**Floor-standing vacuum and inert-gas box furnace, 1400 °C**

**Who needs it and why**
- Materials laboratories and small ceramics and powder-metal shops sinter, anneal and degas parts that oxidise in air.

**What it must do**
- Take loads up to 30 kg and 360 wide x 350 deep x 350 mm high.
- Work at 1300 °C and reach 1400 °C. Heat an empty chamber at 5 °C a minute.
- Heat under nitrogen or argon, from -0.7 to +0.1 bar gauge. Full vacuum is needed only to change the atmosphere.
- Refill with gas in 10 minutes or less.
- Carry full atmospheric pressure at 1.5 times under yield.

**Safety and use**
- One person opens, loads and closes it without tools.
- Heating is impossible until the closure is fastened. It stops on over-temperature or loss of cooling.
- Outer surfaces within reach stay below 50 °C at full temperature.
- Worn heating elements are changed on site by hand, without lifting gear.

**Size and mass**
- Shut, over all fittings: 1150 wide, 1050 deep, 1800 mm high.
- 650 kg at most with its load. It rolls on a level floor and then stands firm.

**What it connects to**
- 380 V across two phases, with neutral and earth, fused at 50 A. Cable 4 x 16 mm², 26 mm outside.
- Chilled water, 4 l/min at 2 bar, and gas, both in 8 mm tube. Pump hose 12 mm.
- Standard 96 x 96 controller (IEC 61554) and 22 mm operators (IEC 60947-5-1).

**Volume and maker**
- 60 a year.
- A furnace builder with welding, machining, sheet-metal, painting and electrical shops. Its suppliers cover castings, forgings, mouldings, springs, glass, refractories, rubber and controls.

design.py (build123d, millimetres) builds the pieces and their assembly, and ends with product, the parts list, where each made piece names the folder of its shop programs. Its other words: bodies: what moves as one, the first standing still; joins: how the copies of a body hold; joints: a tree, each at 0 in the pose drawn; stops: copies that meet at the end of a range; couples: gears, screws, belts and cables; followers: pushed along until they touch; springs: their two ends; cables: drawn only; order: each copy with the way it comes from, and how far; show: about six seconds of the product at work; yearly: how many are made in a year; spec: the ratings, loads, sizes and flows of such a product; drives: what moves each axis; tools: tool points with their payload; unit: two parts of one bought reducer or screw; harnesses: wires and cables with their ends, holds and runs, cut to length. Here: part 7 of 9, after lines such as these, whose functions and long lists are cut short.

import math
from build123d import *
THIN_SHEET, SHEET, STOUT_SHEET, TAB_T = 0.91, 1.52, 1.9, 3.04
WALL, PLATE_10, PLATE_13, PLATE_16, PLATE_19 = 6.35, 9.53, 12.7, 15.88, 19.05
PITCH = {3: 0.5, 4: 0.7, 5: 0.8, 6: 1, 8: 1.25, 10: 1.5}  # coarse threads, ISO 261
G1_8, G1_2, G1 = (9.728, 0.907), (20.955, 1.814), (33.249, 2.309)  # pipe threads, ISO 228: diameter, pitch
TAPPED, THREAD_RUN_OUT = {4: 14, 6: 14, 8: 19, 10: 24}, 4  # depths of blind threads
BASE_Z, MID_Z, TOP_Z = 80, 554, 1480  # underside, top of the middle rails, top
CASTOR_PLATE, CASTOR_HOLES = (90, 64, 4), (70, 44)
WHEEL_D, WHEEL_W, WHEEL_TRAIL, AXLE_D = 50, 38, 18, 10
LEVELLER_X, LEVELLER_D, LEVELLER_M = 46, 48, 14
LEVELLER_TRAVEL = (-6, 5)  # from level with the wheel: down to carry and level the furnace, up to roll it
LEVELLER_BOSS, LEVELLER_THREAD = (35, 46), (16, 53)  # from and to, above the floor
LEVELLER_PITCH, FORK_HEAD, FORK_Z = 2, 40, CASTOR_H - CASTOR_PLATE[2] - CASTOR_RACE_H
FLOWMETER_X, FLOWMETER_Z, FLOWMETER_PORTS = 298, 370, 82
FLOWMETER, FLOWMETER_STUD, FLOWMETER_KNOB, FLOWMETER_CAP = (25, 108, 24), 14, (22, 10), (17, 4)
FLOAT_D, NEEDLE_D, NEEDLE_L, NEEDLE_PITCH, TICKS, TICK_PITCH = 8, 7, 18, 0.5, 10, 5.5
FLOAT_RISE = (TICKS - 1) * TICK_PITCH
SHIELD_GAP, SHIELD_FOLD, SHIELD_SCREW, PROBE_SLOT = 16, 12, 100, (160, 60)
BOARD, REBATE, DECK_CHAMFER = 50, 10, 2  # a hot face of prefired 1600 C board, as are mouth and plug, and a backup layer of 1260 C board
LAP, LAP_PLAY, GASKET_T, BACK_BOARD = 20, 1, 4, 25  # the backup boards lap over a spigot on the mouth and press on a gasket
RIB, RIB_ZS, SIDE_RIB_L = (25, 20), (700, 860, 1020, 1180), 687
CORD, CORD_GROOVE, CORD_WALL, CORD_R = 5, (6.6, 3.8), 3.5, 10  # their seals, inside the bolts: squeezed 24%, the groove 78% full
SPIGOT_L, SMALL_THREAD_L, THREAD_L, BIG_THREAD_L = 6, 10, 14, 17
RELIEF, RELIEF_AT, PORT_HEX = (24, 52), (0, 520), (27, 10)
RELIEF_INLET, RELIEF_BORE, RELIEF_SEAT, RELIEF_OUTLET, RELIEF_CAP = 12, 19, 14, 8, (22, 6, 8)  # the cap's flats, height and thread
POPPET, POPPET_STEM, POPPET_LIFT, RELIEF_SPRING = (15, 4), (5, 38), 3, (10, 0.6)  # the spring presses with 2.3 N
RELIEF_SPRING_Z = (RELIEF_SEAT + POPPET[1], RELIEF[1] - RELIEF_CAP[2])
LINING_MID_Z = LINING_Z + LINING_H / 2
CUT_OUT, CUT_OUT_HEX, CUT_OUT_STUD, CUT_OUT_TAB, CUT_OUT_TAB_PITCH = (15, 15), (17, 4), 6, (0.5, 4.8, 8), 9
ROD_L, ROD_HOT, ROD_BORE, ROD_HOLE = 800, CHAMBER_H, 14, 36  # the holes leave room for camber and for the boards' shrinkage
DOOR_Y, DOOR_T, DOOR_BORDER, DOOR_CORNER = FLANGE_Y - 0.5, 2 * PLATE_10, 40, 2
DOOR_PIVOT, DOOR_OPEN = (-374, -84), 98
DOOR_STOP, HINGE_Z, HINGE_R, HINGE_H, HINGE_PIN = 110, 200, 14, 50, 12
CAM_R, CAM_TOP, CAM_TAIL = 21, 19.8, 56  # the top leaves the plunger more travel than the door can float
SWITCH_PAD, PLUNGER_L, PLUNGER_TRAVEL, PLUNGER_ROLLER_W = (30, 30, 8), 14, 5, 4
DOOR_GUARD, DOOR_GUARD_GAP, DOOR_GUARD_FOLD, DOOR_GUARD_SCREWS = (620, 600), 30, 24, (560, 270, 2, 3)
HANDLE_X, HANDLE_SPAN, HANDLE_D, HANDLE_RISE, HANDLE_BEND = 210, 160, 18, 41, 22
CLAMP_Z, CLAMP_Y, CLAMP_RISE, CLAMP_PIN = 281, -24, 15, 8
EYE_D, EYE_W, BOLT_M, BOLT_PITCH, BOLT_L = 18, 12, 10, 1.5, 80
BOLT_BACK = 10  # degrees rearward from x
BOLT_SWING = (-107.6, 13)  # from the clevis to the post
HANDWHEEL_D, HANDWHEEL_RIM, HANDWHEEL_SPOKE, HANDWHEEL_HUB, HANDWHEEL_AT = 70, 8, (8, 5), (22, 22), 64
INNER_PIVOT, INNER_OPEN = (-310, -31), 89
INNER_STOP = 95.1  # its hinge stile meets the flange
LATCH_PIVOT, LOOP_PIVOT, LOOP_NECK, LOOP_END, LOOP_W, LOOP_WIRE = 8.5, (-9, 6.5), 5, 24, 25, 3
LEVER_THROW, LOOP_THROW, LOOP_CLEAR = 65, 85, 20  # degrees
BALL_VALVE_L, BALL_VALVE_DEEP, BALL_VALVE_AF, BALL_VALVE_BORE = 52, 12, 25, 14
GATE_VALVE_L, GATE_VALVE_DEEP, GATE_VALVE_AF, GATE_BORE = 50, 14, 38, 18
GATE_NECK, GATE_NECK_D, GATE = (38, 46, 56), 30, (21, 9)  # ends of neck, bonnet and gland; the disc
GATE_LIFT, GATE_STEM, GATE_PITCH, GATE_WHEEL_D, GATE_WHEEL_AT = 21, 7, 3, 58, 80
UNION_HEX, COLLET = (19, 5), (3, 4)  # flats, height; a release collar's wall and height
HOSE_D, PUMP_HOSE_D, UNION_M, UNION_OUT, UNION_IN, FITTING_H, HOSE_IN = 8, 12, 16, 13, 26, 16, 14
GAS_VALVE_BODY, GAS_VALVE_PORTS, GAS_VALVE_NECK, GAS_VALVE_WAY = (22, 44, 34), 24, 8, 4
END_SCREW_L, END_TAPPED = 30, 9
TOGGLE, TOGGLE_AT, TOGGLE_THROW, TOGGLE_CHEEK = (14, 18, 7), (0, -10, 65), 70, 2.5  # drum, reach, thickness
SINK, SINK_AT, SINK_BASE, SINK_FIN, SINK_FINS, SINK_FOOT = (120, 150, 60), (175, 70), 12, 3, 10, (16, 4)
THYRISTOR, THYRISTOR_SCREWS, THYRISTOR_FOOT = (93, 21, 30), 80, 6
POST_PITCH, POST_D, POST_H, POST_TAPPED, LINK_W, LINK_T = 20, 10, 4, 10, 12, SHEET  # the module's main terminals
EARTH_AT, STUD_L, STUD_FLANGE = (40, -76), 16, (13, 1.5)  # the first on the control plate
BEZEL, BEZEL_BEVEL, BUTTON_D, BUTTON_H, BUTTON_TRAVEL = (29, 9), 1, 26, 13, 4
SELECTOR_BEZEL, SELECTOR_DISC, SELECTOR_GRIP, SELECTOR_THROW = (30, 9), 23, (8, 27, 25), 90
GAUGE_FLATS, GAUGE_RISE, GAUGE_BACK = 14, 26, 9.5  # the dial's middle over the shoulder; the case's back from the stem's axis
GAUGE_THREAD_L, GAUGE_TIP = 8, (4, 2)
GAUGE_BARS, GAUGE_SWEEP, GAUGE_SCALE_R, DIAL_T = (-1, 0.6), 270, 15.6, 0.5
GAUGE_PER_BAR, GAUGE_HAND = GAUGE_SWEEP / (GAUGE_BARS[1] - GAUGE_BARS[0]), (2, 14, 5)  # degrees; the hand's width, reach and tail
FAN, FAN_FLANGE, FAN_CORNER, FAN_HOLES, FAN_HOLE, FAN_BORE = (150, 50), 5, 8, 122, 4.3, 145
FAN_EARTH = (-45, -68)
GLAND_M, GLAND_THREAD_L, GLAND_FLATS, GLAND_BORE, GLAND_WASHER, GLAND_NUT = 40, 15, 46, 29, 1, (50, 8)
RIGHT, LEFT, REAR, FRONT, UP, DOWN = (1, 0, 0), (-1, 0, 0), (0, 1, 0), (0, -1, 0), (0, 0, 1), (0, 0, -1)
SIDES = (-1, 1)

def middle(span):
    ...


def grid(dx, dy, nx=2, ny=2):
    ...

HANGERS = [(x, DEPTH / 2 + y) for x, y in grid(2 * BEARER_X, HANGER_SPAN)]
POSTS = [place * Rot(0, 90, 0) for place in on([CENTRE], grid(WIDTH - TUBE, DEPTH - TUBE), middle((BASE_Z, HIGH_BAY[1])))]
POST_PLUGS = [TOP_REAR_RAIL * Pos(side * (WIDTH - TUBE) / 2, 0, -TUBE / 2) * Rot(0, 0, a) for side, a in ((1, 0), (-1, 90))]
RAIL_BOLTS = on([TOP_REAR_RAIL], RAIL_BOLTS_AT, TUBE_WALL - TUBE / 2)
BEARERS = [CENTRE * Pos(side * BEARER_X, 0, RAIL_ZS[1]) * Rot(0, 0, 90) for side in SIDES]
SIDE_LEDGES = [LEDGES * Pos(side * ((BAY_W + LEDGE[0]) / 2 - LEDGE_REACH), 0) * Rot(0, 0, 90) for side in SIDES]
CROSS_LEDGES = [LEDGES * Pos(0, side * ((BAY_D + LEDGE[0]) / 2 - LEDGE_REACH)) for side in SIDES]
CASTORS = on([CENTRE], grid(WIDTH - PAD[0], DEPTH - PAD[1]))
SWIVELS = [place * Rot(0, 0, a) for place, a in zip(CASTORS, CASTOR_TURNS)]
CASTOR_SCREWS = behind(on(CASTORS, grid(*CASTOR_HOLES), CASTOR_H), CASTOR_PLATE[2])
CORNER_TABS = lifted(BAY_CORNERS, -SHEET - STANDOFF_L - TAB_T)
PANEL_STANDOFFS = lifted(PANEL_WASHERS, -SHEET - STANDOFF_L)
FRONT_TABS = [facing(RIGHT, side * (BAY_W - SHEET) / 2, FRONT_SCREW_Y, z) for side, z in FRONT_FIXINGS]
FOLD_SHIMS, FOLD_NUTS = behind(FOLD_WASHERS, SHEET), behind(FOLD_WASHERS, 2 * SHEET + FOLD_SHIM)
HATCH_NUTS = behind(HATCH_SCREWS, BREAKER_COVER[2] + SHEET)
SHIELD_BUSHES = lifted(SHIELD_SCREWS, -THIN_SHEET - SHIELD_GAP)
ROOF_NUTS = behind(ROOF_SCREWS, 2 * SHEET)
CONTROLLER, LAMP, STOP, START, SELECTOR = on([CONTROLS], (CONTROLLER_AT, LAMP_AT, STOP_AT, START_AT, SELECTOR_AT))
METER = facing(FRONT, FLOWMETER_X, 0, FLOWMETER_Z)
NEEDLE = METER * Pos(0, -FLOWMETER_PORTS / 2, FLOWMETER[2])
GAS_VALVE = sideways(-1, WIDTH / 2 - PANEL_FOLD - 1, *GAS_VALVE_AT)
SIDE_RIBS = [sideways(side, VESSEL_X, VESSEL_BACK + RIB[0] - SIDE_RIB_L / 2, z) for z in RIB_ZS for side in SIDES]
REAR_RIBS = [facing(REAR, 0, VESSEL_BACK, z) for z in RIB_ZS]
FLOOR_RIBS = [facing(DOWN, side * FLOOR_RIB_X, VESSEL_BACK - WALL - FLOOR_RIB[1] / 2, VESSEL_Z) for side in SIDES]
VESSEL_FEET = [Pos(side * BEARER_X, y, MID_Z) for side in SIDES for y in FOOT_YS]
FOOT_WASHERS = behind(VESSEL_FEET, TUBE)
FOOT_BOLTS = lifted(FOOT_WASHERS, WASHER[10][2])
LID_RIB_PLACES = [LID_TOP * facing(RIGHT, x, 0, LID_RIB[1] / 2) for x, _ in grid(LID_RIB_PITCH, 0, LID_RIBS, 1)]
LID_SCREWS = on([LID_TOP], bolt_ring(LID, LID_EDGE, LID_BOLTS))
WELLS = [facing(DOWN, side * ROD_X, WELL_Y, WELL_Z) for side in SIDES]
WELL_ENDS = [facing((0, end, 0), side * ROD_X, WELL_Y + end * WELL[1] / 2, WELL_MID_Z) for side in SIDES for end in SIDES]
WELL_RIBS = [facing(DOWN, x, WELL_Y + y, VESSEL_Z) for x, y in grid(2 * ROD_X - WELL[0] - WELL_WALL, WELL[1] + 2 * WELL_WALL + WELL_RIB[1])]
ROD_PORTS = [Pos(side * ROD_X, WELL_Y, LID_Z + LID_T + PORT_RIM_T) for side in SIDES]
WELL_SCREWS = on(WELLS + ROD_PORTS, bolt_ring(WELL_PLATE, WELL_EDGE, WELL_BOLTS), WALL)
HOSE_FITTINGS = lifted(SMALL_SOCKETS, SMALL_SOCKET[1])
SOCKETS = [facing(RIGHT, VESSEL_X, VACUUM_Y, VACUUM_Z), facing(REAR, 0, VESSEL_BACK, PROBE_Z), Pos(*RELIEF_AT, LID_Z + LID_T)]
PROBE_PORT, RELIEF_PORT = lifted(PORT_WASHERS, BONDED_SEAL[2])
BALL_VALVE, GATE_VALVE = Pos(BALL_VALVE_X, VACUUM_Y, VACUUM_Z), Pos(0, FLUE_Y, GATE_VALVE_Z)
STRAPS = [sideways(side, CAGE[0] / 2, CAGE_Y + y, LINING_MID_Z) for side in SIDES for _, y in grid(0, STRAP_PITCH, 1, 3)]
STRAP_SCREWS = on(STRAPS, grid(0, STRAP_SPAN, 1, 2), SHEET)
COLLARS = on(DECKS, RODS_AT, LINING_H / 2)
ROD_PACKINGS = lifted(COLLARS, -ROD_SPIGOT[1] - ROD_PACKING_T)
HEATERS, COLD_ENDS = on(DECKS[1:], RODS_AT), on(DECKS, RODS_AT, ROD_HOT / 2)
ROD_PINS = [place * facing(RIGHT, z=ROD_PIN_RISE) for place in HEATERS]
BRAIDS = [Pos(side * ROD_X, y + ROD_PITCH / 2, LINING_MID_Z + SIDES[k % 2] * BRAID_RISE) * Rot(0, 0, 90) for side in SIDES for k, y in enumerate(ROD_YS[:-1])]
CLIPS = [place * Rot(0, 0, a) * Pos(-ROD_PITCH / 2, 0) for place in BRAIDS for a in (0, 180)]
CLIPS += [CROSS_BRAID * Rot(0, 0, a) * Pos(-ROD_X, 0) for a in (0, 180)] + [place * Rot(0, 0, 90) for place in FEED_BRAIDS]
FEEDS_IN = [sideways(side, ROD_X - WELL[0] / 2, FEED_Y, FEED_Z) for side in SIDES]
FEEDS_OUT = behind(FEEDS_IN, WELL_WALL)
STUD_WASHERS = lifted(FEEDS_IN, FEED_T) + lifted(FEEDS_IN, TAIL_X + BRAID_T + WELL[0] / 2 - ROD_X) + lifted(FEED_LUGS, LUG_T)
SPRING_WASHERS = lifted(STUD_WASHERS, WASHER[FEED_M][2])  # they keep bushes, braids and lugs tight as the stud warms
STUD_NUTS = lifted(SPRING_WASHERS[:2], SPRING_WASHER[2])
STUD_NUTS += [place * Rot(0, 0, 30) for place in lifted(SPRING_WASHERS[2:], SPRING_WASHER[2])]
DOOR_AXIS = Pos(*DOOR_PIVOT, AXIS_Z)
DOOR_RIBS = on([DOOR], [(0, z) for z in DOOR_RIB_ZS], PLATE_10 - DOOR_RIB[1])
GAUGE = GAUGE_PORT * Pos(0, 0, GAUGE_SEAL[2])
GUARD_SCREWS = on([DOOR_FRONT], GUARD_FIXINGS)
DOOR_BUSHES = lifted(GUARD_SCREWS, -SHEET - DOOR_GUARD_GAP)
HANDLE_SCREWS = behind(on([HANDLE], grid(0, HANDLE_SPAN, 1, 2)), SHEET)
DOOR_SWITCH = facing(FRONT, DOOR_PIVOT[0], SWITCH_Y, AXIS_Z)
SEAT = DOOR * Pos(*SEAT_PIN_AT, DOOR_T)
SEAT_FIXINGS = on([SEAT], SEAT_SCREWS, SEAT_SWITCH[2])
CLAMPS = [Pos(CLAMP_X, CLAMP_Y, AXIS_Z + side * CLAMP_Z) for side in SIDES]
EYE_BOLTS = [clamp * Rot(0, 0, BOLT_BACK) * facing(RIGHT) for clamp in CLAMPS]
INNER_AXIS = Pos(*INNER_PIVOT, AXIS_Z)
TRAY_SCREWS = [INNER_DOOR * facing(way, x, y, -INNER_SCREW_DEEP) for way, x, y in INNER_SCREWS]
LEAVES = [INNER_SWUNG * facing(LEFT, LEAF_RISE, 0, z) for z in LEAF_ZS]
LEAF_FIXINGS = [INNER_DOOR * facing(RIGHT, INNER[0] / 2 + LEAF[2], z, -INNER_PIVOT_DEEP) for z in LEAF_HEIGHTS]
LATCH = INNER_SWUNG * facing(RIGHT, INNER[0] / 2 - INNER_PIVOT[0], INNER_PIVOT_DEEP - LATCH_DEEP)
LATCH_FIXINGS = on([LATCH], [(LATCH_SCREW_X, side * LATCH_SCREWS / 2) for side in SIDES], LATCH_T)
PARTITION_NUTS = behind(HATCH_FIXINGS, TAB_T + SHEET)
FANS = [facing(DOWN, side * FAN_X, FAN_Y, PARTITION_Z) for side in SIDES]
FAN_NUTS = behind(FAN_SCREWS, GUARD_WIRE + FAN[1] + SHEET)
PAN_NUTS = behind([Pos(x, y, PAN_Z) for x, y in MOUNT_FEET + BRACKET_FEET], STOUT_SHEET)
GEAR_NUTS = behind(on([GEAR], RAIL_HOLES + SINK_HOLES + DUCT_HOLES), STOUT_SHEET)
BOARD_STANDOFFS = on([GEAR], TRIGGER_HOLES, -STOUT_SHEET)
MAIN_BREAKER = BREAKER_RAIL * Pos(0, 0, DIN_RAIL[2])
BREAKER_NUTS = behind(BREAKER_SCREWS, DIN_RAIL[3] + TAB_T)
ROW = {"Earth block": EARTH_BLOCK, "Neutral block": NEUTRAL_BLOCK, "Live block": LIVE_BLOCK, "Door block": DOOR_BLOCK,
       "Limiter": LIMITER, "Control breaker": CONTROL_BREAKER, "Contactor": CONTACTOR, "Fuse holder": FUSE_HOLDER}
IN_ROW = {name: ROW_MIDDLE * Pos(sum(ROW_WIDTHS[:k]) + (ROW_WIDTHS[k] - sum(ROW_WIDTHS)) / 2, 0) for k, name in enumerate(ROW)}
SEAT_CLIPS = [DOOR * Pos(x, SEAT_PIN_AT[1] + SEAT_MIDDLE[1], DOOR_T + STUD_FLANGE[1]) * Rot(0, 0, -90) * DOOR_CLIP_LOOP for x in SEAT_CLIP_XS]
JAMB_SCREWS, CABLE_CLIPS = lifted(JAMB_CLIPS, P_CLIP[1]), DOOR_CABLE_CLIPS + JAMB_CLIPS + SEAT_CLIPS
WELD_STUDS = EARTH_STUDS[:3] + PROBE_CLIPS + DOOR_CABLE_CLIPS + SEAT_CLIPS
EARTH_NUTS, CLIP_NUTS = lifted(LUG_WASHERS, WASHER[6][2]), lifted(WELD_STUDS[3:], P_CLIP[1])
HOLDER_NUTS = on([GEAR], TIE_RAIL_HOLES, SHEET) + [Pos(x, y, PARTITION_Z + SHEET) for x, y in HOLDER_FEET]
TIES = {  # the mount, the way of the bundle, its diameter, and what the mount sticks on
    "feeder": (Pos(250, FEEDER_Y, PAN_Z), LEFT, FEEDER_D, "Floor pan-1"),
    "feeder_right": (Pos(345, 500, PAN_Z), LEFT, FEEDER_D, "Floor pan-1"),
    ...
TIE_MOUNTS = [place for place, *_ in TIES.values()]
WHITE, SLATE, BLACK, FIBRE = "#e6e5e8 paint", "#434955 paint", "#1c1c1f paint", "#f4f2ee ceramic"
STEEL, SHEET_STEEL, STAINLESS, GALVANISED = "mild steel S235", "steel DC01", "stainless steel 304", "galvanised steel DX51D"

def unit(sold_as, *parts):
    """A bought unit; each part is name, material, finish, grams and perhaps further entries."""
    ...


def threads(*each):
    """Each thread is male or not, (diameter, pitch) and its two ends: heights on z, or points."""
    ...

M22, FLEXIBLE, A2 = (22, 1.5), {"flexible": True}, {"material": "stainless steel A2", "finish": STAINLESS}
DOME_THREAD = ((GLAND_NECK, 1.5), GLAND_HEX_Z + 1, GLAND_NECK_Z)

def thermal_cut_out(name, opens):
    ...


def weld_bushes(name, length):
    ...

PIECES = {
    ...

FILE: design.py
    **unit("panel float flowmeter with needle valve, 4 to 40 l/min, 6 bar, push-in 8",
           ("Flowmeter body", "acrylic", "clear", 90,
            threads(*[(True, (FLOWMETER_STUD, 1), (0, y, 0), (0, y, -UNION_IN)) for _, y in grid(0, FLOWMETER_PORTS, 1, 2)],
                                                              (False, (FLOWMETER_STUD, 1),
                                                               *[(0, FLOWMETER_PORTS / 2, FLOWMETER[2] - z) for z in (0, FLOWMETER_CAP[1] + 2)]),
                                                              (False, (NEEDLE_D, NEEDLE_PITCH),
                                                               *[(0, -FLOWMETER_PORTS / 2, FLOWMETER[2] - z) for z in (0, NEEDLE_D)]))),
           ("Flowmeter cap", "brass", "chrome", 13, threads((True, (FLOWMETER_STUD, 1), 0, -FLOWMETER_CAP[1]))), ("Flowmeter float", STAINLESS, STAINLESS, 2.1),
           ("Flowmeter knob", "pa6", "black plastic", 9, threads((True, (NEEDLE_D, NEEDLE_PITCH), 0, -NEEDLE_L))),
           ("Flowmeter nut", "brass", "chrome", 7, threads((False, (FLOWMETER_STUD, 1), 0, UNION_HEX[1])))),
    **unit("push-in bulkhead union 8, M16 x 1, brass", ("Union", "brass", "brass", 48, threads((True, (UNION_M, 1), 0, -UNION_IN))),
           ("Union collar", "pom", "blue plastic", 0.6), ("Union nut", "brass", "brass", 5, threads((False, (UNION_M, 1), 0, UNION_HEX[1])))),
    **unit("panel ball valve, brass, PTFE seats, vacuum to 10 bar, bore 2.5, push-in 8",
           ("Gas valve body", "brass", "chrome", 250, threads((True, (UNION_M, 1), -TAB_T, GAS_VALVE_NECK))),
           ("Gas valve ball", "brass", "chrome", 12), ("Gas valve knob", "pa6", "black plastic", 5),
           ("Gas valve nut", "brass", "chrome", 5, threads((False, (UNION_M, 1), 0, UNION_HEX[1])))),
    **unit("nylon cable gland M40 x 1.5 with locknut, for 19 to 28 mm cable",
           ("Gland body", "pa6", "light grey", 16.7, threads((True, (GLAND_M, 1.5), 0, -GLAND_THREAD_L), (True, *DOME_THREAD))),
           ("Gland seal", "rubber", "black", 5), ("Gland dome nut", "pa6", "light grey", 10.1, threads((False, *DOME_THREAD))),
           ("Gland locknut", "pa6", "light grey", 5.5, threads((False, (GLAND_M, 1.5), 0, GLAND_NUT[1])))),
    **unit("all-metal push-in fitting G1/8 for 8 mm tube, FKM seal",
           ("Hose fitting", "brass", "chrome", 22, threads((True, G1_8, 0, 2 - SMALL_THREAD_L))), ("Hose collar", "brass", "chrome", 4.5)),
    **unit("push-in fitting G1/2 for 12 mm tube", ("Pump fitting", "brass", "chrome", 52, threads((True, G1_2, 0, 2 - BALL_VALVE_DEEP))),
           ("Pump collar", "pom", "blue plastic", 0.8)),
    **unit("ball valve G1/2, stainless, PTFE seats",
           ("Ball valve body", STAINLESS, STAINLESS, 140,
            threads(*[(False, G1_2, (side * BALL_VALVE_L / 2, 0, 0), (side * (BALL_VALVE_L / 2 - BALL_VALVE_DEEP - 2), 0, 0)) for side in SIDES])),
           ("Ball valve lever", STAINLESS, STAINLESS, 49), ("Ball valve sleeve", "pvc", "#1c4478 plastic", 3.5)),
    **unit("gate valve G1, brass, with lead screw stem",
           ("Gate valve body", "brass", "brass", 300,
            threads(*[(False, G1, side * GATE_VALVE_L / 2, side * (GATE_VALVE_L / 2 - GATE_VALVE_DEEP - 2)) for side in SIDES])),
           ("Gate valve gate", "brass", "brass", 19), ("Gate valve stem", "brass", "brass", 28),
           ("Gate valve wheel", "die-cast aluminium", "#a01c28 paint", 33)),
    **unit("relief valve G1/2, opens at 0.2 bar",
           ("Relief valve", "brass", "brass", 130, threads((True, G1_2, 0, -THREAD_L), (False, (RELIEF_BORE, 1), RELIEF[1], RELIEF_SPRING_Z[1]))),
           ("Relief poppet", "brass with FKM face", "brass", 11), ("Relief spring", "stainless spring steel", STAINLESS, 0.8),
           ("Relief cap", "brass", "brass", 38, threads((True, (RELIEF_BORE, 1), 0, -RELIEF_CAP[2])))),
    **unit("duplex thermocouple type S, 14 x 200, G1/2 vacuum gland", ("Thermocouple head", STAINLESS, STAINLESS, 130, threads((True, G1_2, 0, -THREAD_L))),
           ("Thermocouple sheath", "ceramic Al2O3", "#b08a5a paint", 60)),
    **thermal_cut_out("Flange cut-out", 60),
    **thermal_cut_out("Well cut-out", 140),
    **unit("vacuum switch G1/8 with sealing ring, FKM diaphragm, opens below -0.8 bar, 250 V 4 A, 4.8 tabs, to 120 C",
           ("Vacuum switch", "brass", "brass", 75, threads((True, G1_8, 0, -GAUGE_THREAD_L)))),
    **unit("hollow silicone D-profile seal 8 x 10, bore 4, 40 Shore A, joined to a ring", ("Door seal", "silicone", "white rubber", 190)),
    **unit("ceramic fibre felt 6, 1430 C, cut to a frame", ("Mouth gasket", "ceramic fibre felt", FIBRE, 120, FLEXIBLE)),
    **unit("ceramic fibre blanket 38, 96 kg/m3, 1260 C, cut 690 x 615", ("Back packing", "ceramic fibre felt", FIBRE, 1540, FLEXIBLE)),
    **unit("ceramic fibre blanket 13, 128 kg/m3, 1260 C, punched to a ring 44 x 25", ("Rod packing", "ceramic fibre felt", FIBRE, 1.7, FLEXIBLE)),
    **unit("self-adhesive ceramic felt tape 50 x 3, faced with aluminium foil", ("Fascia tape", "ceramic fibre felt", "aluminium", 28)),
    **unit("silicone O-ring cord 5, vulcanised to a ring 2720 long", ("Lid seal", "silicone", "white rubber", 64)),
    **unit("silicone O-ring cord 5, vulcanised to a ring 1150 long", ("Well seal", "silicone", "white rubber", 27)),
    **unit("silicon carbide kiln shelf 400 x 465 x 12", ("Hearth", "ceramic SiC", "#77736f paint", 5850)),

    **unit("silicon carbide heating rod 25 x 800, bore 14, hot zone 400, ends cross-drilled, tips nickel-sprayed over 40 for 600 C, "
           "0.7 ohm matched to 5%, 29 V 1200 W",
           ("Heating rod", "ceramic SiC", "#4a4a48 paint", 330), ("Cold end", "ceramic SiC", "#6c6e70 paint", 182)),
    **unit("braided band of nickel wire 20 x 1.5, 50 A, span 96", ("Rod braid", "nickel wire", "nickel", 45)),
    **unit("braided band of nickel wire 20 x 1.5, 50 A, span 462", ("Cross braid", "nickel wire", "nickel", 115)),
    **unit("braided band of nickel wire 20 x 1.5, 50 A, with M8 eye", ("Feed braid", "nickel wire", "nickel", 25)),
    **unit("spring clip for 25 mm heating rods, to 650 C", ("Rod clip", "nickel alloy X-750 spring strip", STAINLESS, 8, FLEXIBLE)),
    **unit("conical washer DIN 6796 for M8, stainless", ("Conical washer", "stainless spring steel", STAINLESS, 3)),
    **unit("bonded seal G1/2, stainless with FKM lip", ("Port washer", STAINLESS, STAINLESS, 4)),
    **unit("bonded seal G1/8, stainless with FKM lip", ("Gauge washer", STAINLESS, STAINLESS, 0.8)),
    **unit("compound pressure gauge 40, -1 to +0.6 bar, G1/8 below with a faced shoulder",
           ("Gauge stem", "brass", "brass", 23, threads((True, G1_8, 0, -GAUGE_THREAD_L))),
           ("Gauge case", STAINLESS, STAINLESS, 47), ("Gauge dial", "aluminium", "white paint", 1.5), ("Gauge pointer", "aluminium", "black paint", 0.15)),
    **unit("roller plunger limit switch, 1 NC with positive opening, 250 V 5 A, two cable entries and a loop terminal",
           ("Door switch", "die-cast aluminium", "black paint", 60), ("Door switch plunger", STAINLESS, STAINLESS, 6)),
    **unit("flat precision limit switch with long adjustable pin plunger, 1 NO, 250 V 5 A, to 120 C",
           ("Seat switch", "die-cast aluminium", "black paint", 40), ("Seat switch plunger", STAINLESS, "blackened steel", 3)),
    **unit("silicone grommet for a 12 mm hole", ("Small grommet", "silicone", "black rubber", 1, FLEXIBLE)),
    **unit("rubber grommet for a 25 mm hole", ("Grommet", "rubber", "black rubber", 2.3, FLEXIBLE)),
    **unit("rubber grommet for a 25 mm hole in 3 mm plate", ("Hose grommet", "rubber", "black rubber", 2.7, FLEXIBLE)),
    **unit("swing eye bolt like DIN 444 M10x80, with long thread and 8 eye, stainless", ("Eye bolt", STAINLESS, STAINLESS, 63, threads((True, (BOLT_M, BOLT_PITCH), EYE_D, BOLT_L)))),
    **unit("spoked handwheel 70, tapped M10, stainless", ("Handwheel", STAINLESS, STAINLESS, 160, threads((False, (BOLT_M, BOLT_PITCH), 0, HANDWHEEL_HUB[1])))),
    **unit("bow handle, centres 160, phenolic with M6 inserts",
           ("Door handle", "phenolic", "black plastic", 85,
            threads(*[(False, (6, PITCH[6]), (0, y, 0), (0, y, TAPPED[6])) for _, y in grid(0, HANDLE_SPAN, 1, 2)]))),
    **unit("adjustable toggle latch with catch, stainless, 300 N", ("Latch base", STAINLESS, STAINLESS, 8),
           ("Latch lever", STAINLESS, STAINLESS, 6), ("Latch loop", STAINLESS, STAINLESS, 6)),
    **unit("catch plate for a toggle latch", ("Catch", STEEL, "blackened steel", 9)),
    **unit("axial fan 150 x 150 x 50 with shaded-pole motor, 230 V 38 W, 320 m3/h",
           ("Fan frame", "die-cast aluminium", "black paint", 560, threads((False, (4, PITCH[4]), (*FAN_EARTH, FAN[1]), (*FAN_EARTH, FAN[1] - FAN_FLANGE)))),
           ("Fan rotor", "steel hub with pa6 blades", "dark grey plastic", 290), ("Fan leads", "copper wire in pvc", "black plastic", 0.3)),
    **unit("top-hat rail 35 x 7.5, 310 long", ("Long rail", "zinc steel", "zinc steel", 115)),
    **unit("top-hat rail 35 x 7.5, 90 long", ("Short rail", "zinc steel", "zinc steel", 34)),
    **unit("extruded heat sink 120 x 150 x 60, 0.6 K/W",
           ("Heat sink", "aluminium", "aluminium", 1200,
            threads(*[(False, (5, 0.8), (0, y, SINK[2]), (0, y, SINK[2] - SINK_BASE)) for _, y in grid(0, THYRISTOR_SCREWS, 1, 2)]))),
    **unit("thyristor pair module 1600 V 106 A",
           ("Thyristor", "pbt on a copper base", "white plastic", 95,
            threads(*[(False, (5, PITCH[5]), (0, y, THYRISTOR[2]), (0, y, THYRISTOR[2] - POST_TAPPED)) for _, y in grid(0, POST_PITCH, 1, 3)]))),
    **unit("miniature circuit breaker 3-pole C50, 400 V", ("Breaker", "pa66", "light grey plastic", 330), ("Breaker toggle", "pa66", "#e8542c plastic", 12)),
    **unit("miniature circuit breaker 2-pole C6, 230 V", ("Control breaker", "pa66", "light grey plastic", 215),
           ("Control toggle", "pa66", "#e8542c plastic", 8)),
    **unit("contactor 3-pole 60 A AC-1 with 1 NO, coil 230 V, double box terminals 2 x 25 mm2", ("Contactor", "pa66", "grey plastic", 850)),
    **unit("fuse holder 14 x 51 with 50 A semiconductor fuse", ("Fuse holder", "pa66", "light grey plastic", 120)),
    **unit("window current transformer 75 A, 1000:1, window 16, 600 V, screw terminals", ("Current transformer", "pbt", "black plastic", 70)),
    **unit("safety temperature limiter for type S, 230 V, cut-out contact 3 A", ("Limiter", "pc", "light grey plastic", 250)),
    **unit("earth terminal block for top-hat rail, 3-way, 16 mm2", ("Earth block", "pa66", "#8fae2c plastic", 90)),
    **unit("distribution terminal block for top-hat rail, 4-way, bridged, 4 mm2, 32 A, blue", ("Neutral block", "pa66", "blue plastic", 40)),
    **unit("distribution terminal block for top-hat rail, 5-way, bridged 3 + 2, 4 mm2, 32 A, grey", ("Live block", "pa66", "grey plastic", 50)),
    **unit("terminal block for top-hat rail, 2-way with earth, 4 mm2, 32 A", ("Door block", "pa66", "grey plastic", 34)),
    **unit("slotted wiring duct 25 x 40 with cover, 320 long", ("Level duct", "pvc", "grey plastic", 50), ("Level cover", "pvc", "grey plastic", 24, FLEXIBLE)),
    **unit("slotted wiring duct 25 x 40 with cover, 180 long", ("Riser duct", "pvc", "grey plastic", 30), ("Riser cover", "pvc", "grey plastic", 13, FLEXIBLE)),
    **unit("self-adhesive cable tie mount 19 x 19", ("Tie mount", "pa66", "white plastic", 0.8)),
    **unit("P-clip 11, stainless with silicone liner", ("Probe cable clip", STAINLESS, STAINLESS, 5)),
    **unit("P-clip 6, stainless with silicone liner", ("Door cable clip", STAINLESS, STAINLESS, 4)),
    **unit("weld stud M6 x 16 with large flange", ("Weld stud", STEEL, "zinc steel", 5, threads((True, (6, PITCH[6]), 0, STUD_L)))),
    **weld_bushes("Shield bush", SHIELD_GAP),
    **weld_bushes("Door bush", DOOR_GUARD_GAP),
    **unit("toothed lock washer DIN 6797 A for M6", ("Earth washer", "spring steel", "zinc steel", 0.3)),
    **unit("serrated contact lock washer 16 x 5.3 x 2 for M5, black", ("Panel washer", "spring steel", "blackened steel", 2.8)),
    **unit("serrated contact lock washer 16 x 5.3 x 2 for M5", ("Fold washer", "spring steel", "zinc steel", 2.8)),
    **unit("shim washer 16 x 5.3 x 2, from a set of 0.5 to 3.5", ("Fold shim", "zinc steel", "zinc steel", 2.8)),
    **unit("wire finger guard for a 150 mm fan", ("Fan guard", "zinc steel", "chrome", 48)),
    **unit("end clamp for top-hat rail", ("End stop", "pa66", "grey plastic", 9, threads((False, (3, PITCH[3]), END_TAPPED, 0)))),
}


def each(name, places):
    return [f"{name}-{k + 1}" for k in range(len(places))]


def some(name, *numbers):
    return [f"{name}-{k}" for k in numbers]


def copy(k, *names):
    return [f"{name}-{k}" for name in names]


def nearest(name, places, to):
    return min(zip(each(name, places), places), key=lambda pair: (pair[1].position - to.position).length)[0]


def join(how, pieces, hosts):
    """Joins the pieces to the hosts, in as many equal runs as there are hosts."""
    return [[piece, hosts[k * len(hosts) // len(pieces)], how] for k, piece in enumerate(pieces)]


def join_all(how, pieces, hosts):
    return [[piece, host, how] for piece in pieces for host in hosts]


def spot(place, x=0, y=0, z=0):
    return [round(v, 3) for v in (place * Pos(x, y, z)).position]


def aim(place, way=UP):
    return [round(v, 6) + 0.0 for v in (place * Pos(*way)).position - place.position]


def put(copies, way, travel=100):
    return {"put": copies, "from": list(way), "travel": travel}


def move(copies, *path):
    return {"put": copies, "path": [list(leg) for leg in path]}


def fit(name, places, travel=25, only=slice(None), way=UP, then=()):
    """Puts copies in along their own axes, those with one direction in one step; then: the rest of the way out."""
    by_way = {}
    for piece, place in list(zip(each(name, places), places))[only]:
        by_way.setdefault(tuple(aim(place, way)), []).append(piece)
    return [move(pieces, [travel * v for v in direction], *then) if then else put(pieces, direction, travel) for direction, pieces in by_way.items()]


def stick_mounts(on_copy):
    return [put([TIE_COPIES[name]], aim(place)) for name, (place, *_, host) in TIES.items() if host == on_copy]


def group(name, *steps):
    return {"group": name, "steps": list(steps)}


def joint(name, kind, on_body, place, way=UP, **more):
    return {"name": name, "type": kind, "on": on_body, "moves": name, "at": spot(place), "axis": aim(place, way), **more}


PANELS = copy(1, "Lower left panel", "Upper left panel", "Lower right panel", "Upper right panel", "Lower rear panel", "Upper rear panel", "Roof")
SHIELDED = dict(zip(("Left", "Right", "Rear", "Roof"), PANELS[1::2] + PANELS[6:]))
BAY_RAILS = ["Side rail-1", "Side rail-3", "Side rail-3", "Top side rail-1", "Side rail-2", "Side rail-4", "Side rail-4", "Top side rail-2",
             "Cross rail-2", "Cross rail-4", "Cross rail-4", "Top rear rail-1", "Top cross rail-1", "Top rear rail-1"]
SIDE_PLATES, END_PLATES = copy(1, "Left plate", "Right plate"), copy(1, "Front plate", "Back plate")
FLANGE_RAILS, FLANGE_JAMBS = copy(1, "Flange sill", "Flange head"), copy(1, "Flange hinge jamb", "Flange clamp jamb")
GAUGE_PARTS = copy(1, "Gauge stem", "Gauge case", "Gauge dial")
ON_DOOR = slice(-len(SEAT_CLIPS), None)  # of the studs, cable clips and their nuts
ROW_COPIES = ["End stop-1", *copy(1, *ROW), "End stop-2"]
TIE_COPIES = dict(zip(TIES, each("Tie mount", TIE_MOUNTS)))
CLIPPED_BRAIDS = [braid for braid in each("Rod braid", BRAIDS) + ["Cross braid-1"] for _ in SIDES] + some("Feed braid", 1, 2)
CLIPPED_RODS = [nearest("Cold end", COLD_ENDS, clip) for clip in CLIPS]

JOINS = [
    *[[f"{name}-{first + k}", f"Post-{post}", "weld"] for name, ends in (("Cross rail", ((1, 3), (2, 4))), ("Side rail", ((1, 2), (3, 4))))
      for first in (1, 3) for k in (0, 1) for post in ends[k]],
    *join("weld", each("Post plug", POST_PLUGS), some("Post", 2, 4)),
    *join("weld", some("Post", 1, 3), ["Top cross rail-1"]), *join("weld", each("Post", POSTS), some("Top side rail", 1, 2)),
    *join_all("weld", ["Top cross rail-1"], some("Top side rail", 1, 2)), *join_all("weld", some("Bearer", 1, 2), some("Cross rail", 3, 4)),
    *join_all("weld", ["Floor pan-1"], some("Cross rail", 1, 2) + some("Side rail", 1, 2)), *join("weld", each("Hanger", HANGERS), some("Bearer", 1, 2)),
    *join("weld", each("Bearer sleeve", VESSEL_FEET), some("Bearer", 1, 2)),
    *join("weld", some("Side ledge", 1, 2) + some("Cross ledge", 1, 2), some("Side rail", 3, 4) + some("Cross rail", 3, 4)),
    *join("weld", each("Castor pad", CASTORS), each("Post", POSTS)), *join("weld", some("Castor pad", 1, 3, 2, 4), some("Cross rail", 1, 2)),
    *join("weld", each("Corner tab", CORNER_TABS), BAY_RAILS),
    *join("weld", each("Front tab", FRONT_TABS), some("Post", 1, 3) * 6), ["Entry plate-1", "Post-4", "weld"],
    *join("weld", each("Panel standoff", PANEL_STANDOFFS), each("Corner tab", CORNER_TABS)), *join("press", each("Pan nut", PAN_NUTS), ["Floor pan-1"]),
    *join("press", each("Fold nut", FOLD_NUTS), copy(1, "Front panel", "Fascia", "Grille")), *join("press", each("Cover nut", HATCH_NUTS), [PANELS[2]]),
    *join("weld", some("Recess rail", 1, 2) + some("Recess stile", 1, 2), ["Front panel-1"]),
    *join("weld", each("Shield bush", SHIELD_BUSHES), list(SHIELDED.values())), ["Fascia tape-1", "Fascia-1", "glue"],
    *join("press", each("Pipe cover nut", ROOF_NUTS), ["Roof-1"]), ["Valve plate-1", "Side rail-3", "weld"],
    # vessel
    *join_all("weld", SIDE_PLATES, END_PLATES), *join_all("weld", copy(1, "Floor plate", "Lid rim"), SIDE_PLATES + END_PLATES),
    *join("weld", each("Side rib", SIDE_RIBS), SIDE_PLATES * len(RIB_ZS)), *join("weld", each("Rear rib", REAR_RIBS), ["Back plate-1"]),
    *join("weld", each("Side rib", SIDE_RIBS), each("Rear rib", REAR_RIBS)),
    *join("weld", each("Floor rib", FLOOR_RIBS) + each("Well rib", WELL_RIBS) + each("Vessel foot", VESSEL_FEET) + ["Small socket-3"], ["Floor plate-1"]),
    ["Switch socket-1", "Floor plate-1", "weld"], ["Sensor boss-2", "Well feed side-2", "weld"],
    *join("weld", each("Well rib", WELL_RIBS), each("Well end", WELL_ENDS)),
    *[seam for name, places in (("Well side", WELLS), ("Well feed side", WELLS), ("Well end", WELL_ENDS))
      for hosts in (["Floor plate-1"], each("Well rim", WELLS)) for seam in join("weld", each(name, places), hosts)],
    *[seam for name in ("Well side", "Well feed side") for seam in join("weld", each("Well end", WELL_ENDS), each(name, WELLS))],
    *join("weld", FLANGE_RAILS + FLANGE_JAMBS + some("Small socket", 1, 2) + ["Sensor boss-1"], ["Front plate-1"]),
    *join_all("weld", FLANGE_RAILS, FLANGE_JAMBS), *join("weld", FLANGE_RAILS + FLANGE_JAMBS, ["Flange face-1"]),
    *join("weld", each("Socket", SOCKETS), copy(1, "Right plate", "Back plate", "Lid")),
    *join("weld", each("Lid rib", LID_RIB_PLACES) + each("Port rim", ROD_PORTS) + ["Big socket-1"], ["Lid-1"]),
    ["Door seal-1", "Flange face-1", "glue"],  # dabs of silicone adhesive
    # lining and heaters; what is called glue is refractory cement, good to 1600 C
    *join_all("glue", some("Mouth jamb", 1, 2), some("Mouth rail", 1, 2)),
    *join("rests", copy(1, "Mouth rail", "Cage tray", "Back packing"), ["Floor plate-1"]),
    ["Backup deck-1", "Cage tray-1", "rests"], ["Hearth-1", "Chamber floor-1", "rests"],
    *join_all("glue", some("Backup side", 1, 2) + ["Backup back-1"], some("Backup deck", 1, 2)),
    *join("glue", copy(1, "Chamber floor", "Chamber roof"), some("Backup deck", 1, 2)),
    *join_all("glue", some("Chamber side", 1, 2) + ["Chamber back-1"], copy(1, "Chamber floor", "Chamber roof")),
    *join("glue", each("Rod collar", COLLARS), some("Backup deck", 1, 2)), ["Braid saddle-1", "Backup deck-2", "glue"],
    *join("glue", some("Mouth rail", 1, 2) + some("Mouth jamb", 1, 2), copy(1, "Chamber floor", "Chamber roof") + some("Chamber side", 1, 2)),
    *join("rests", each("Rod pin", ROD_PINS), each("Rod collar", COLLARS)[len(ROD_PINS):]), *join("rests", each("Well liner", WELLS), each("Well cover", WELLS)),
    *join("weld", each("Cold end", COLD_ENDS), [nearest("Heating rod", HEATERS, end) for end in COLD_ENDS]),  # reaction-bonded by the rods' maker
    *join("clamp", each("Rod clip", CLIPS), CLIPPED_BRAIDS), *join("tie", CLIPPED_BRAIDS, CLIPPED_RODS),  # wrapped, not knotted
    # doors
    *join("weld", each("Door rib", DOOR_RIBS) + some("Door arm", 1, 2) + some("Keeper", 1, 2), ["Door plate-1"]),
    *join("weld", each("Door bush", DOOR_BUSHES) + copy(1, "Door border", "Door cam", "Door lug"), ["Door plate-1"]),
    *join("weld", some("Keeper", 1, 2) + ["Gauge socket-1"], ["Door border-1"]),
    *join("weld", copy(1, "Hinge stile", "Latch stile"), ["Inner tray-1"]),
    # lower bay
    *join("press", each("Fan nut", FAN_NUTS) + each("Hatch nut", PARTITION_NUTS), ["Partition-1"]),
    *join("press", each("Rail nut", BREAKER_NUTS), ["Breaker bracket-1"]),
    *join("press", each("Mounting nut", GEAR_NUTS) + each("Board standoff", BOARD_STANDOFFS), ["Mounting plate-1"]),
    *join("press", each("Holder nut", HOLDER_NUTS), some("Tie rail", 1, 2) + ["Partition-1"] * 3), ["Earth stud-1", "Control plate-1", "press"],
    *join("weld", each("Weld stud", WELD_STUDS), ["Floor pan-1"] * 2 + ["Floor plate-1", "Rear rib-1", "Rear rib-2"] + ["Left plate-1"] * 3
          + ["Door plate-1"] * len(SEAT_CLIPS)),
    *[[TIE_COPIES[name], host, "glue"] for name, (*_, host) in TIES.items()],
    *join("snap", some("Level cover", 1, 2) + ["Riser cover-1"], some("Level duct", 1, 2) + ["Riser duct-1"]),
    # within bought units
    ["Controller clamp-1", "Controller case-1", "snap"], ["Ball valve sleeve-1", "Ball valve lever-1", "press"],
    ["Gas valve knob-1", "Gas valve ball-1", "press"],
    *join("snap", copy(1, "Stop blocks", "Start blocks", "Selector contacts"), copy(1, "Stop barrel", "Start barrel", "Selector head")),
    *join("snap", copy(1, "Controller terminals", "Lamp terminals"), copy(1, "Controller case", "Lamp body")),  # captive screws
    ["Lamp lens-1", "Lamp body-1", "glue"],
    ["Controller digits-1", "Controller case-1", "glue"],
    *join("press", each("Castor axle", CASTORS), each("Castor fork", CASTORS)),
]

BODIES = {
    "cabinet": ["Post-1"],
    "outer door": copy(1, "Door border", "Door plate", "Door cam", "Door lug", "Door guard",
                       "Door handle", "Gauge socket", "Gauge washer", "Seat switch") + each("Door rib", DOOR_RIBS) + some("Keeper", 1, 2)
    + some("Door arm", 1, 2) + each("Door bush", DOOR_BUSHES) + each("Door guard screw", GUARD_SCREWS) + each("Handle screw", HANDLE_SCREWS) + GAUGE_PARTS
    + each("Seat switch screw", SEAT_FIXINGS) + each("Weld stud", WELD_STUDS)[ON_DOOR]
    + each("Door cable clip", CABLE_CLIPS)[ON_DOOR] + each("Clip nut", CLIP_NUTS)[ON_DOOR],
    "seat switch": ["Seat switch plunger-1"],
    "gauge hand": ["Gauge pointer-1"],
    "door switch": ["Door switch plunger-1"],
    "inner door": copy(1, "Inner tray", "Hinge stile", "Latch stile", "Inner back", "Plug", "Latch base") + each("Tray screw", TRAY_SCREWS)
    + each("Inner leaf", LEAVES) + each("Leaf screw", LEAF_FIXINGS) + each("Latch screw", LATCH_FIXINGS),
    "latch lever": ["Latch lever-1"],
    "latch loop": ["Latch loop-1"],
    **{f"{body} {k}": [f"{name}-{k}"] for k in (1, 2) for body, name in (("swing bolt", "Eye bolt"), ("handwheel", "Handwheel"), ("fan", "Fan rotor"))},
    "vacuum valve": copy(1, "Ball valve lever", "Ball valve sleeve"),
    "exhaust wheel": copy(1, "Gate valve stem", "Gate valve wheel"),
    "exhaust gate": ["Gate valve gate-1"],
    "relief": ["Relief poppet-1"],
    "gas needle": ["Flowmeter knob-1"],
    "gas valve": copy(1, "Gas valve ball", "Gas valve knob"),
    "float": ["Flowmeter float-1"],
    "stop": ["Stop button-1"],
    "start": ["Start button-1"],
    "selector": ["Selector handle-1"],
    "breaker": ["Breaker toggle-1"],
    "control breaker": ["Control toggle-1"],
    **{f"{body} {k}": copy(k, *names) for k in (1, 2, 3, 4)
       for body, *names in (("swivel", "Castor fork", "Castor axle"), ("wheel", "Castor wheel"), ("foot", "Castor foot"))},
}

INNER_SHUT, INNER_WIDE = {"inner door": INNER_OPEN}, round(INNER_OPEN - INNER_STOP, 1)
SHUT = {**INNER_SHUT, "outer door": DOOR_OPEN}
TIGHT = round(-360 * (HANDWHEEL_AT - (CLAMP_Y - DOOR_Y + PLATE_19)) / BOLT_PITCH)
SWUNG_IN = -90 - BOLT_BACK
GATE_TURNS, NEEDLE_OPEN = 360 * GATE_LIFT / GATE_PITCH, 3 * 360

JOINTS = [
    joint("outer door", "hinge", "cabinet", DOOR_AXIS, range=[DOOR_OPEN - DOOR_STOP, DOOR_OPEN], after=INNER_SHUT, holds_by="hand"),
    joint("inner door", "hinge", "cabinet", INNER_AXIS, range=[INNER_WIDE, INNER_OPEN],
          after={"latch loop": LOOP_CLEAR}, holds_by="hand"),
    joint("latch lever", "hinge", "inner door", LATCH * Pos(0, 0, LATCH_PIVOT), REAR,
          range=[0, LEVER_THROW], after={"latch loop": LOOP_THROW}, holds_by="hand"),  # once hooked it lies 2 past centre and holds itself
    joint("latch loop", "hinge", "latch lever", LATCH * Pos(LOOP_PIVOT[0], 0, LOOP_PIVOT[1]), FRONT, range=[0, LOOP_THROW], holds_by="hand"),
    joint("gauge hand", "hinge", "outer door", GAUGE * Pos(0, 0, GAUGE_RISE), REAR, range=[bar * GAUGE_PER_BAR for bar in GAUGE_BARS], holds_by="load"),
    joint("door switch", "slide", "cabinet", DOOR_SWITCH, range=[round(CAM_TOP - CAM_R + out, 1) for out in (0, PLUNGER_TRAVEL)]),
    joint("seat switch", "slide", "outer door", SEAT, range=[0, PLUNGER_TRAVEL]),
    *[joint(f"swing bolt {k}", "hinge", "cabinet", place, range=[round(end - BOLT_BACK, 1) for end in BOLT_SWING], holds_by="hand")
      for k, place in enumerate(CLAMPS, 1)],
    *[joint(f"handwheel {k}", "screw", f"swing bolt {k}", place * Pos(0, 0, HANDWHEEL_AT),
            pitch=BOLT_PITCH, range=[TIGHT, 360 * (BOLT_L - HANDWHEEL_AT) / BOLT_PITCH],
            after={**SHUT, f"swing bolt {k}": SWUNG_IN}, comes_out=True) for k, place in enumerate(EYE_BOLTS, 1)],
    joint("vacuum valve", "hinge", "cabinet", BALL_VALVE, range=[0, 90]),
    joint("exhaust wheel", "hinge", "cabinet", GATE_VALVE * Pos(-GATE_NECK[1], 0), LEFT, range=[0, GATE_TURNS]),
    joint("exhaust gate", "slide", "cabinet", GATE_VALVE, LEFT, range=[0, GATE_LIFT]),
    joint("relief", "slide", "cabinet", RELIEF_PORT * Pos(0, 0, RELIEF_SPRING_Z[1]), range=[0, POPPET_LIFT]),
    joint("gas needle", "screw", "cabinet", NEEDLE, pitch=NEEDLE_PITCH, range=[0, NEEDLE_OPEN]),
    joint("gas valve", "hinge", "cabinet", GAS_VALVE, range=[0, 90]),
    joint("float", "slide", "cabinet", METER * Pos(0, -FLOAT_RISE / 2, FLOWMETER[2] / 2),
          REAR, range=[0, (FLOAT_RISE + FLOWMETER_PORTS + FLOAT_D) / 2], holds_by="load"),
    joint("stop", "slide", "cabinet", STOP * Pos(0, 0, BEZEL[1]), DOWN, range=[0, BUTTON_TRAVEL]),
    joint("start", "slide", "cabinet", START * Pos(0, 0, BEZEL[1]), DOWN, range=[0, BUTTON_TRAVEL]),
    joint("selector", "hinge", "cabinet", SELECTOR, range=[-SELECTOR_THROW, 0]),
    joint("breaker", "hinge", "cabinet", MAIN_BREAKER * Pos(*TOGGLE_AT), LEFT, range=[0, TOGGLE_THROW]),
    joint("control breaker", "hinge", "cabinet", IN_ROW["Control breaker"] * Pos(*TOGGLE_AT), LEFT, range=[-TOGGLE_THROW, 0]),
    *[joint(f"fan {k}", "hinge", "cabinet", place) for k, place in enumerate(FANS, 1)],
    *[joint(f"swivel {k}", "hinge", "cabinet", place * Pos(0, 0, FORK_Z)) for k, place in enumerate(SWIVELS, 1)],
    *[joint(f"wheel {k}", "hinge", f"swivel {k}", place * Pos(-WHEEL_TRAIL, 0, WHEEL_D / 2), REAR) for k, place in enumerate(SWIVELS, 1)],
    *[joint(f"foot {k}", "screw", f"swivel {k}", place * Pos(LEVELLER_X, 0, middle(LEVELLER_BOSS)), pitch=LEVELLER_PITCH,
            range=[360 * end / LEVELLER_PITCH for end in LEVELLER_TRAVEL]) for k, place in enumerate(SWIVELS, 1)],
]

FAR = 900  # clear of the cabinet
OUT_IN_FRONT, OUT_BEHIND = (0, -FAR, 0), (0, FAR, 0)
OUT_OF_WELL = ((0, 0, -200), OUT_IN_FRONT)
CRANED = ((0, 0, 70), (0, 140, 0), (0, 0, 1000))  # lowered behind the top front rail, brought forward and set down level


def tab_steps(on_rear_rail):
    """The corner tabs of the bolted rail, or of the rest of the frame; the standoffs are welded to the loose tabs."""
    chosen = {str(k + 1) for k in range(len(CORNER_TABS)) if (BAY_RAILS[k // 2] == "Top rear rail-1") == on_rear_rail}
    steps = [{**step, "put": [name for name in step["put"] if name.split("-")[1] in chosen]}
             for step in fit("Corner tab", CORNER_TABS) + fit("Panel standoff", PANEL_STANDOFFS)]
    return [step for step in steps if step["put"]]


FRAME_STEPS = [
    put(["Floor pan-1"], UP), *fit("Pan nut", PAN_NUTS), *fit("Weld stud", WELD_STUDS, only=slice(2)),
    put(some("Cross rail", 1, 2), UP), put(some("Side rail", 1, 2), UP), put(each("Post", POSTS), UP),
    put(["Cross rail-3"], FRONT), put(["Cross rail-4"], REAR), put(["Side rail-3"], LEFT), put(["Side rail-4"], RIGHT),
    put(each("Bearer", BEARERS), UP, TOP_Z - MID_Z), put(each("Bearer sleeve", VESSEL_FEET), UP, TOP_Z - MID_Z), put(each("Hanger", HANGERS), DOWN),
    put(each("Side ledge", SIDE_LEDGES), DOWN), put(each("Cross ledge", CROSS_LEDGES), DOWN),
    put(each("Post plug", POST_PLUGS), UP), put(["Top cross rail-1"], UP), put(some("Top side rail", 1, 2), UP), put(each("Castor pad", CASTORS), DOWN),
    *tab_steps(on_rear_rail=False),
    put(each("Front tab", FRONT_TABS), FRONT), put(["Entry plate-1"], REAR), put(["Valve plate-1"], LEFT), *stick_mounts("Floor pan-1"),
    *[put(copy(k, "Castor plate", "Castor fork", "Castor axle", "Castor wheel", "Castor foot"), DOWN) for k in (1, 2, 3, 4)],
    *[move(each("Castor screw", CASTOR_SCREWS)[k::4], (0, 0, -12.2), (20 * x, 20 * y, 0)) for k, (x, y) in enumerate(grid(*CASTOR_HOLES))],
]
VESSEL_STEPS = [
    group("flange", put(["Flange face-1"], UP), put(FLANGE_RAILS, REAR), put(FLANGE_JAMBS, REAR)),
    # The water sockets are welded all round, from both sides, in the loose plate; the finished waterway is tried at 4 bar
    group("front wall", put(["Front plate-1"], UP), put(some("Small socket", 1, 2) + ["Sensor boss-1"], REAR), put(["@flange"], FRONT)),
    group("vessel",
          put(["Floor plate-1"], UP), put(["Small socket-3", "Switch socket-1"], DOWN), put(["Left plate-1"], LEFT), put(["Right plate-1"], RIGHT),
          put(["@front wall"], FRONT), put(["Back plate-1"], REAR), put(["Lid rim-1"], UP),
          *fit("Rear rib", REAR_RIBS), *fit("Side rib", SIDE_RIBS), put(each("Floor rib", FLOOR_RIBS) + each("Vessel foot", VESSEL_FEET), DOWN),
          put(each("Well side", WELLS) + each("Well feed side", WELLS), DOWN), put(each("Well end", WELL_ENDS), DOWN),
          put(each("Well rib", WELL_RIBS), DOWN), put(each("Well rim", WELLS), DOWN),
          *fit("Socket", SOCKETS, only=slice(2)), put(["Sensor boss-2"], LEFT, 50), *fit("Weld stud", WELD_STUDS, only=slice(2, ON_DOOR.start)),
          move(["Flange cut-out-1"], (0, 2 * CUT_OUT_STUD, 0), (0, 0, -100)), move(["Well cut-out-1"], (-2 * CUT_OUT_STUD, 0, 0), (0, 0, -100)),
          put(["Vacuum switch-1"], DOWN)),
    # The vessel hangs on four eye bolts in the second and fifth holes of the rim's sides; the slings stay behind the top front rail
    move(["@vessel"], *CRANED), *fit("Foot washer", FOOT_WASHERS), *fit("Foot bolt", FOOT_BOLTS, 110, then=[OUT_IN_FRONT]),
    group("mouth", put(["Mouth rail-1"], UP), put(some("Mouth jamb", 1, 2), UP), put(["Mouth rail-2"], UP), put(["Mouth gasket-1"], REAR)),
    move(["@mouth"], (0, 45, 0), (0, 0, FAR)),
    group("lining",
          put(["Cage tray-1"], UP), put(["Backup deck-1"], UP), put(["Chamber floor-1"], UP),
          put(some("Chamber side", 1, 2), UP), put(["Chamber back-1"], REAR),
          put(["Chamber roof-1"], UP), put(["Backup back-1"], REAR), put(["Backup side-1"], LEFT), put(["Backup side-2"], RIGHT), put(["Backup deck-2"], UP),
          put(["Cage tray-2"], UP), *fit("Cage strap", STRAPS), *fit("Strap screw", STRAP_SCREWS),
          *fit("Rod packing", ROD_PACKINGS), *fit("Rod collar", COLLARS), put(["Braid saddle-1"], UP)),
    move(["@lining"], (0, LAP + 4, 0), (0, 0, FAR + BOARD)), put(["Back packing-1"], UP, FAR + BOARD), move(["Hearth-1"], (0, 0, 20), OUT_IN_FRONT),
    *[step for k, place in enumerate(FEEDS_OUT, 1) for step in (
        group(f"feedthrough {k}", put([f"Feed insulator-{k}"], UP), put([f"Feed ring-{k}"], aim(place, DOWN)),
              put([f"Feed ring-{k + 2}"], aim(place)), put([f"Feed stud-{k}"], aim(place))),
        move([f"@feedthrough {k}"], [60 * v for v in aim(place)], *OUT_OF_WELL))],
    *fit("Feed washer", FEEDS_IN, 48, then=OUT_OF_WELL),

    *fit("Stud washer", STUD_WASHERS, only=slice(2), then=OUT_OF_WELL), *fit("Conical washer", SPRING_WASHERS, only=slice(2), then=OUT_OF_WELL),
    *fit("Stud nut", STUD_NUTS, only=slice(2), then=OUT_OF_WELL), *fit("Feed braid", FEEDS_IN, 18, then=OUT_OF_WELL),
    *fit("Stud washer", STUD_WASHERS, 18, slice(2, 4), then=OUT_OF_WELL), *fit("Conical washer", SPRING_WASHERS, 18, slice(2, 4), then=OUT_OF_WELL),
    *fit("Stud nut", STUD_NUTS, 18, slice(2, 4), then=OUT_OF_WELL),
    *[step for k, place in enumerate(HEATERS, 1) for step in (
        group(f"rod {k}", put([f"Heating rod-{k}"] + [nearest("Cold end", COLD_ENDS, place * Pos(0, 0, side * ROD_HOT)) for side in SIDES], UP),
              put([f"Rod pin-{k}"], RIGHT)),
        put([f"@rod {k}"], UP, FAR + BOARD))],
    put(each("Rod braid", BRAIDS)[1::2] + ["Cross braid-1"], UP, 40), put(each("Rod braid", BRAIDS)[::2], DOWN, 60),
    *[put([clip for clip, place in zip(each("Rod clip", CLIPS), CLIPS) if way[2] * (place.position.Z - LINING_MID_Z) > 0], way, 60) for way in (UP, DOWN)],
    put(each("Well seal", WELLS), DOWN),  # vacuum grease holds them meanwhile
    *[step for k in (1, 2) for step in (group(f"cover {k}", put([f"Well cover-{k}"], UP), put([f"Well liner-{k}"], UP)), put([f"@cover {k}"], DOWN))],
    *fit("Well bolt", WELL_SCREWS, only=slice(len(WELL_SCREWS) // 2)),
    move(["Lid seal-1"], (0, 0, 2 * CORD), OUT_IN_FRONT),
    group("lid", put(["Lid-1"], UP), put(each("Port rim", ROD_PORTS) + ["Socket-3", "Big socket-1"], UP), put(each("Lid rib", LID_RIB_PLACES), UP),
          put(["Port washer-2"], UP), put(copy(1, "Relief valve", "Relief poppet", "Relief spring", "Relief cap"), UP),
          put(some("Well seal", 3, 4), UP), put(some("Well cover", 3, 4), UP), *fit("Well bolt", WELL_SCREWS, only=slice(len(WELL_SCREWS) // 2, None))),
    move(["@lid"], *CRANED), *fit("Lid bolt", LID_SCREWS, 110, then=[OUT_IN_FRONT]),
    group("rear rail", put(["Top rear rail-1"], UP), *tab_steps(on_rear_rail=True)), put(["@rear rail"], UP), *fit("Top rail bolt", RAIL_BOLTS, 60),
    put(["Port washer-1"], REAR), put(copy(1, "Thermocouple head", "Thermocouple sheath"), REAR, 300),
    put(["Vacuum pipe-1"], RIGHT), put(["Exhaust pipe-1"], UP, 200),
    *[move(copy(k, "Hose fitting", "Hose collar"), [FITTING_H * v for v in aim(place)], *OUT_OF_WELL) for k, place in enumerate(HOSE_FITTINGS, 1)],
]
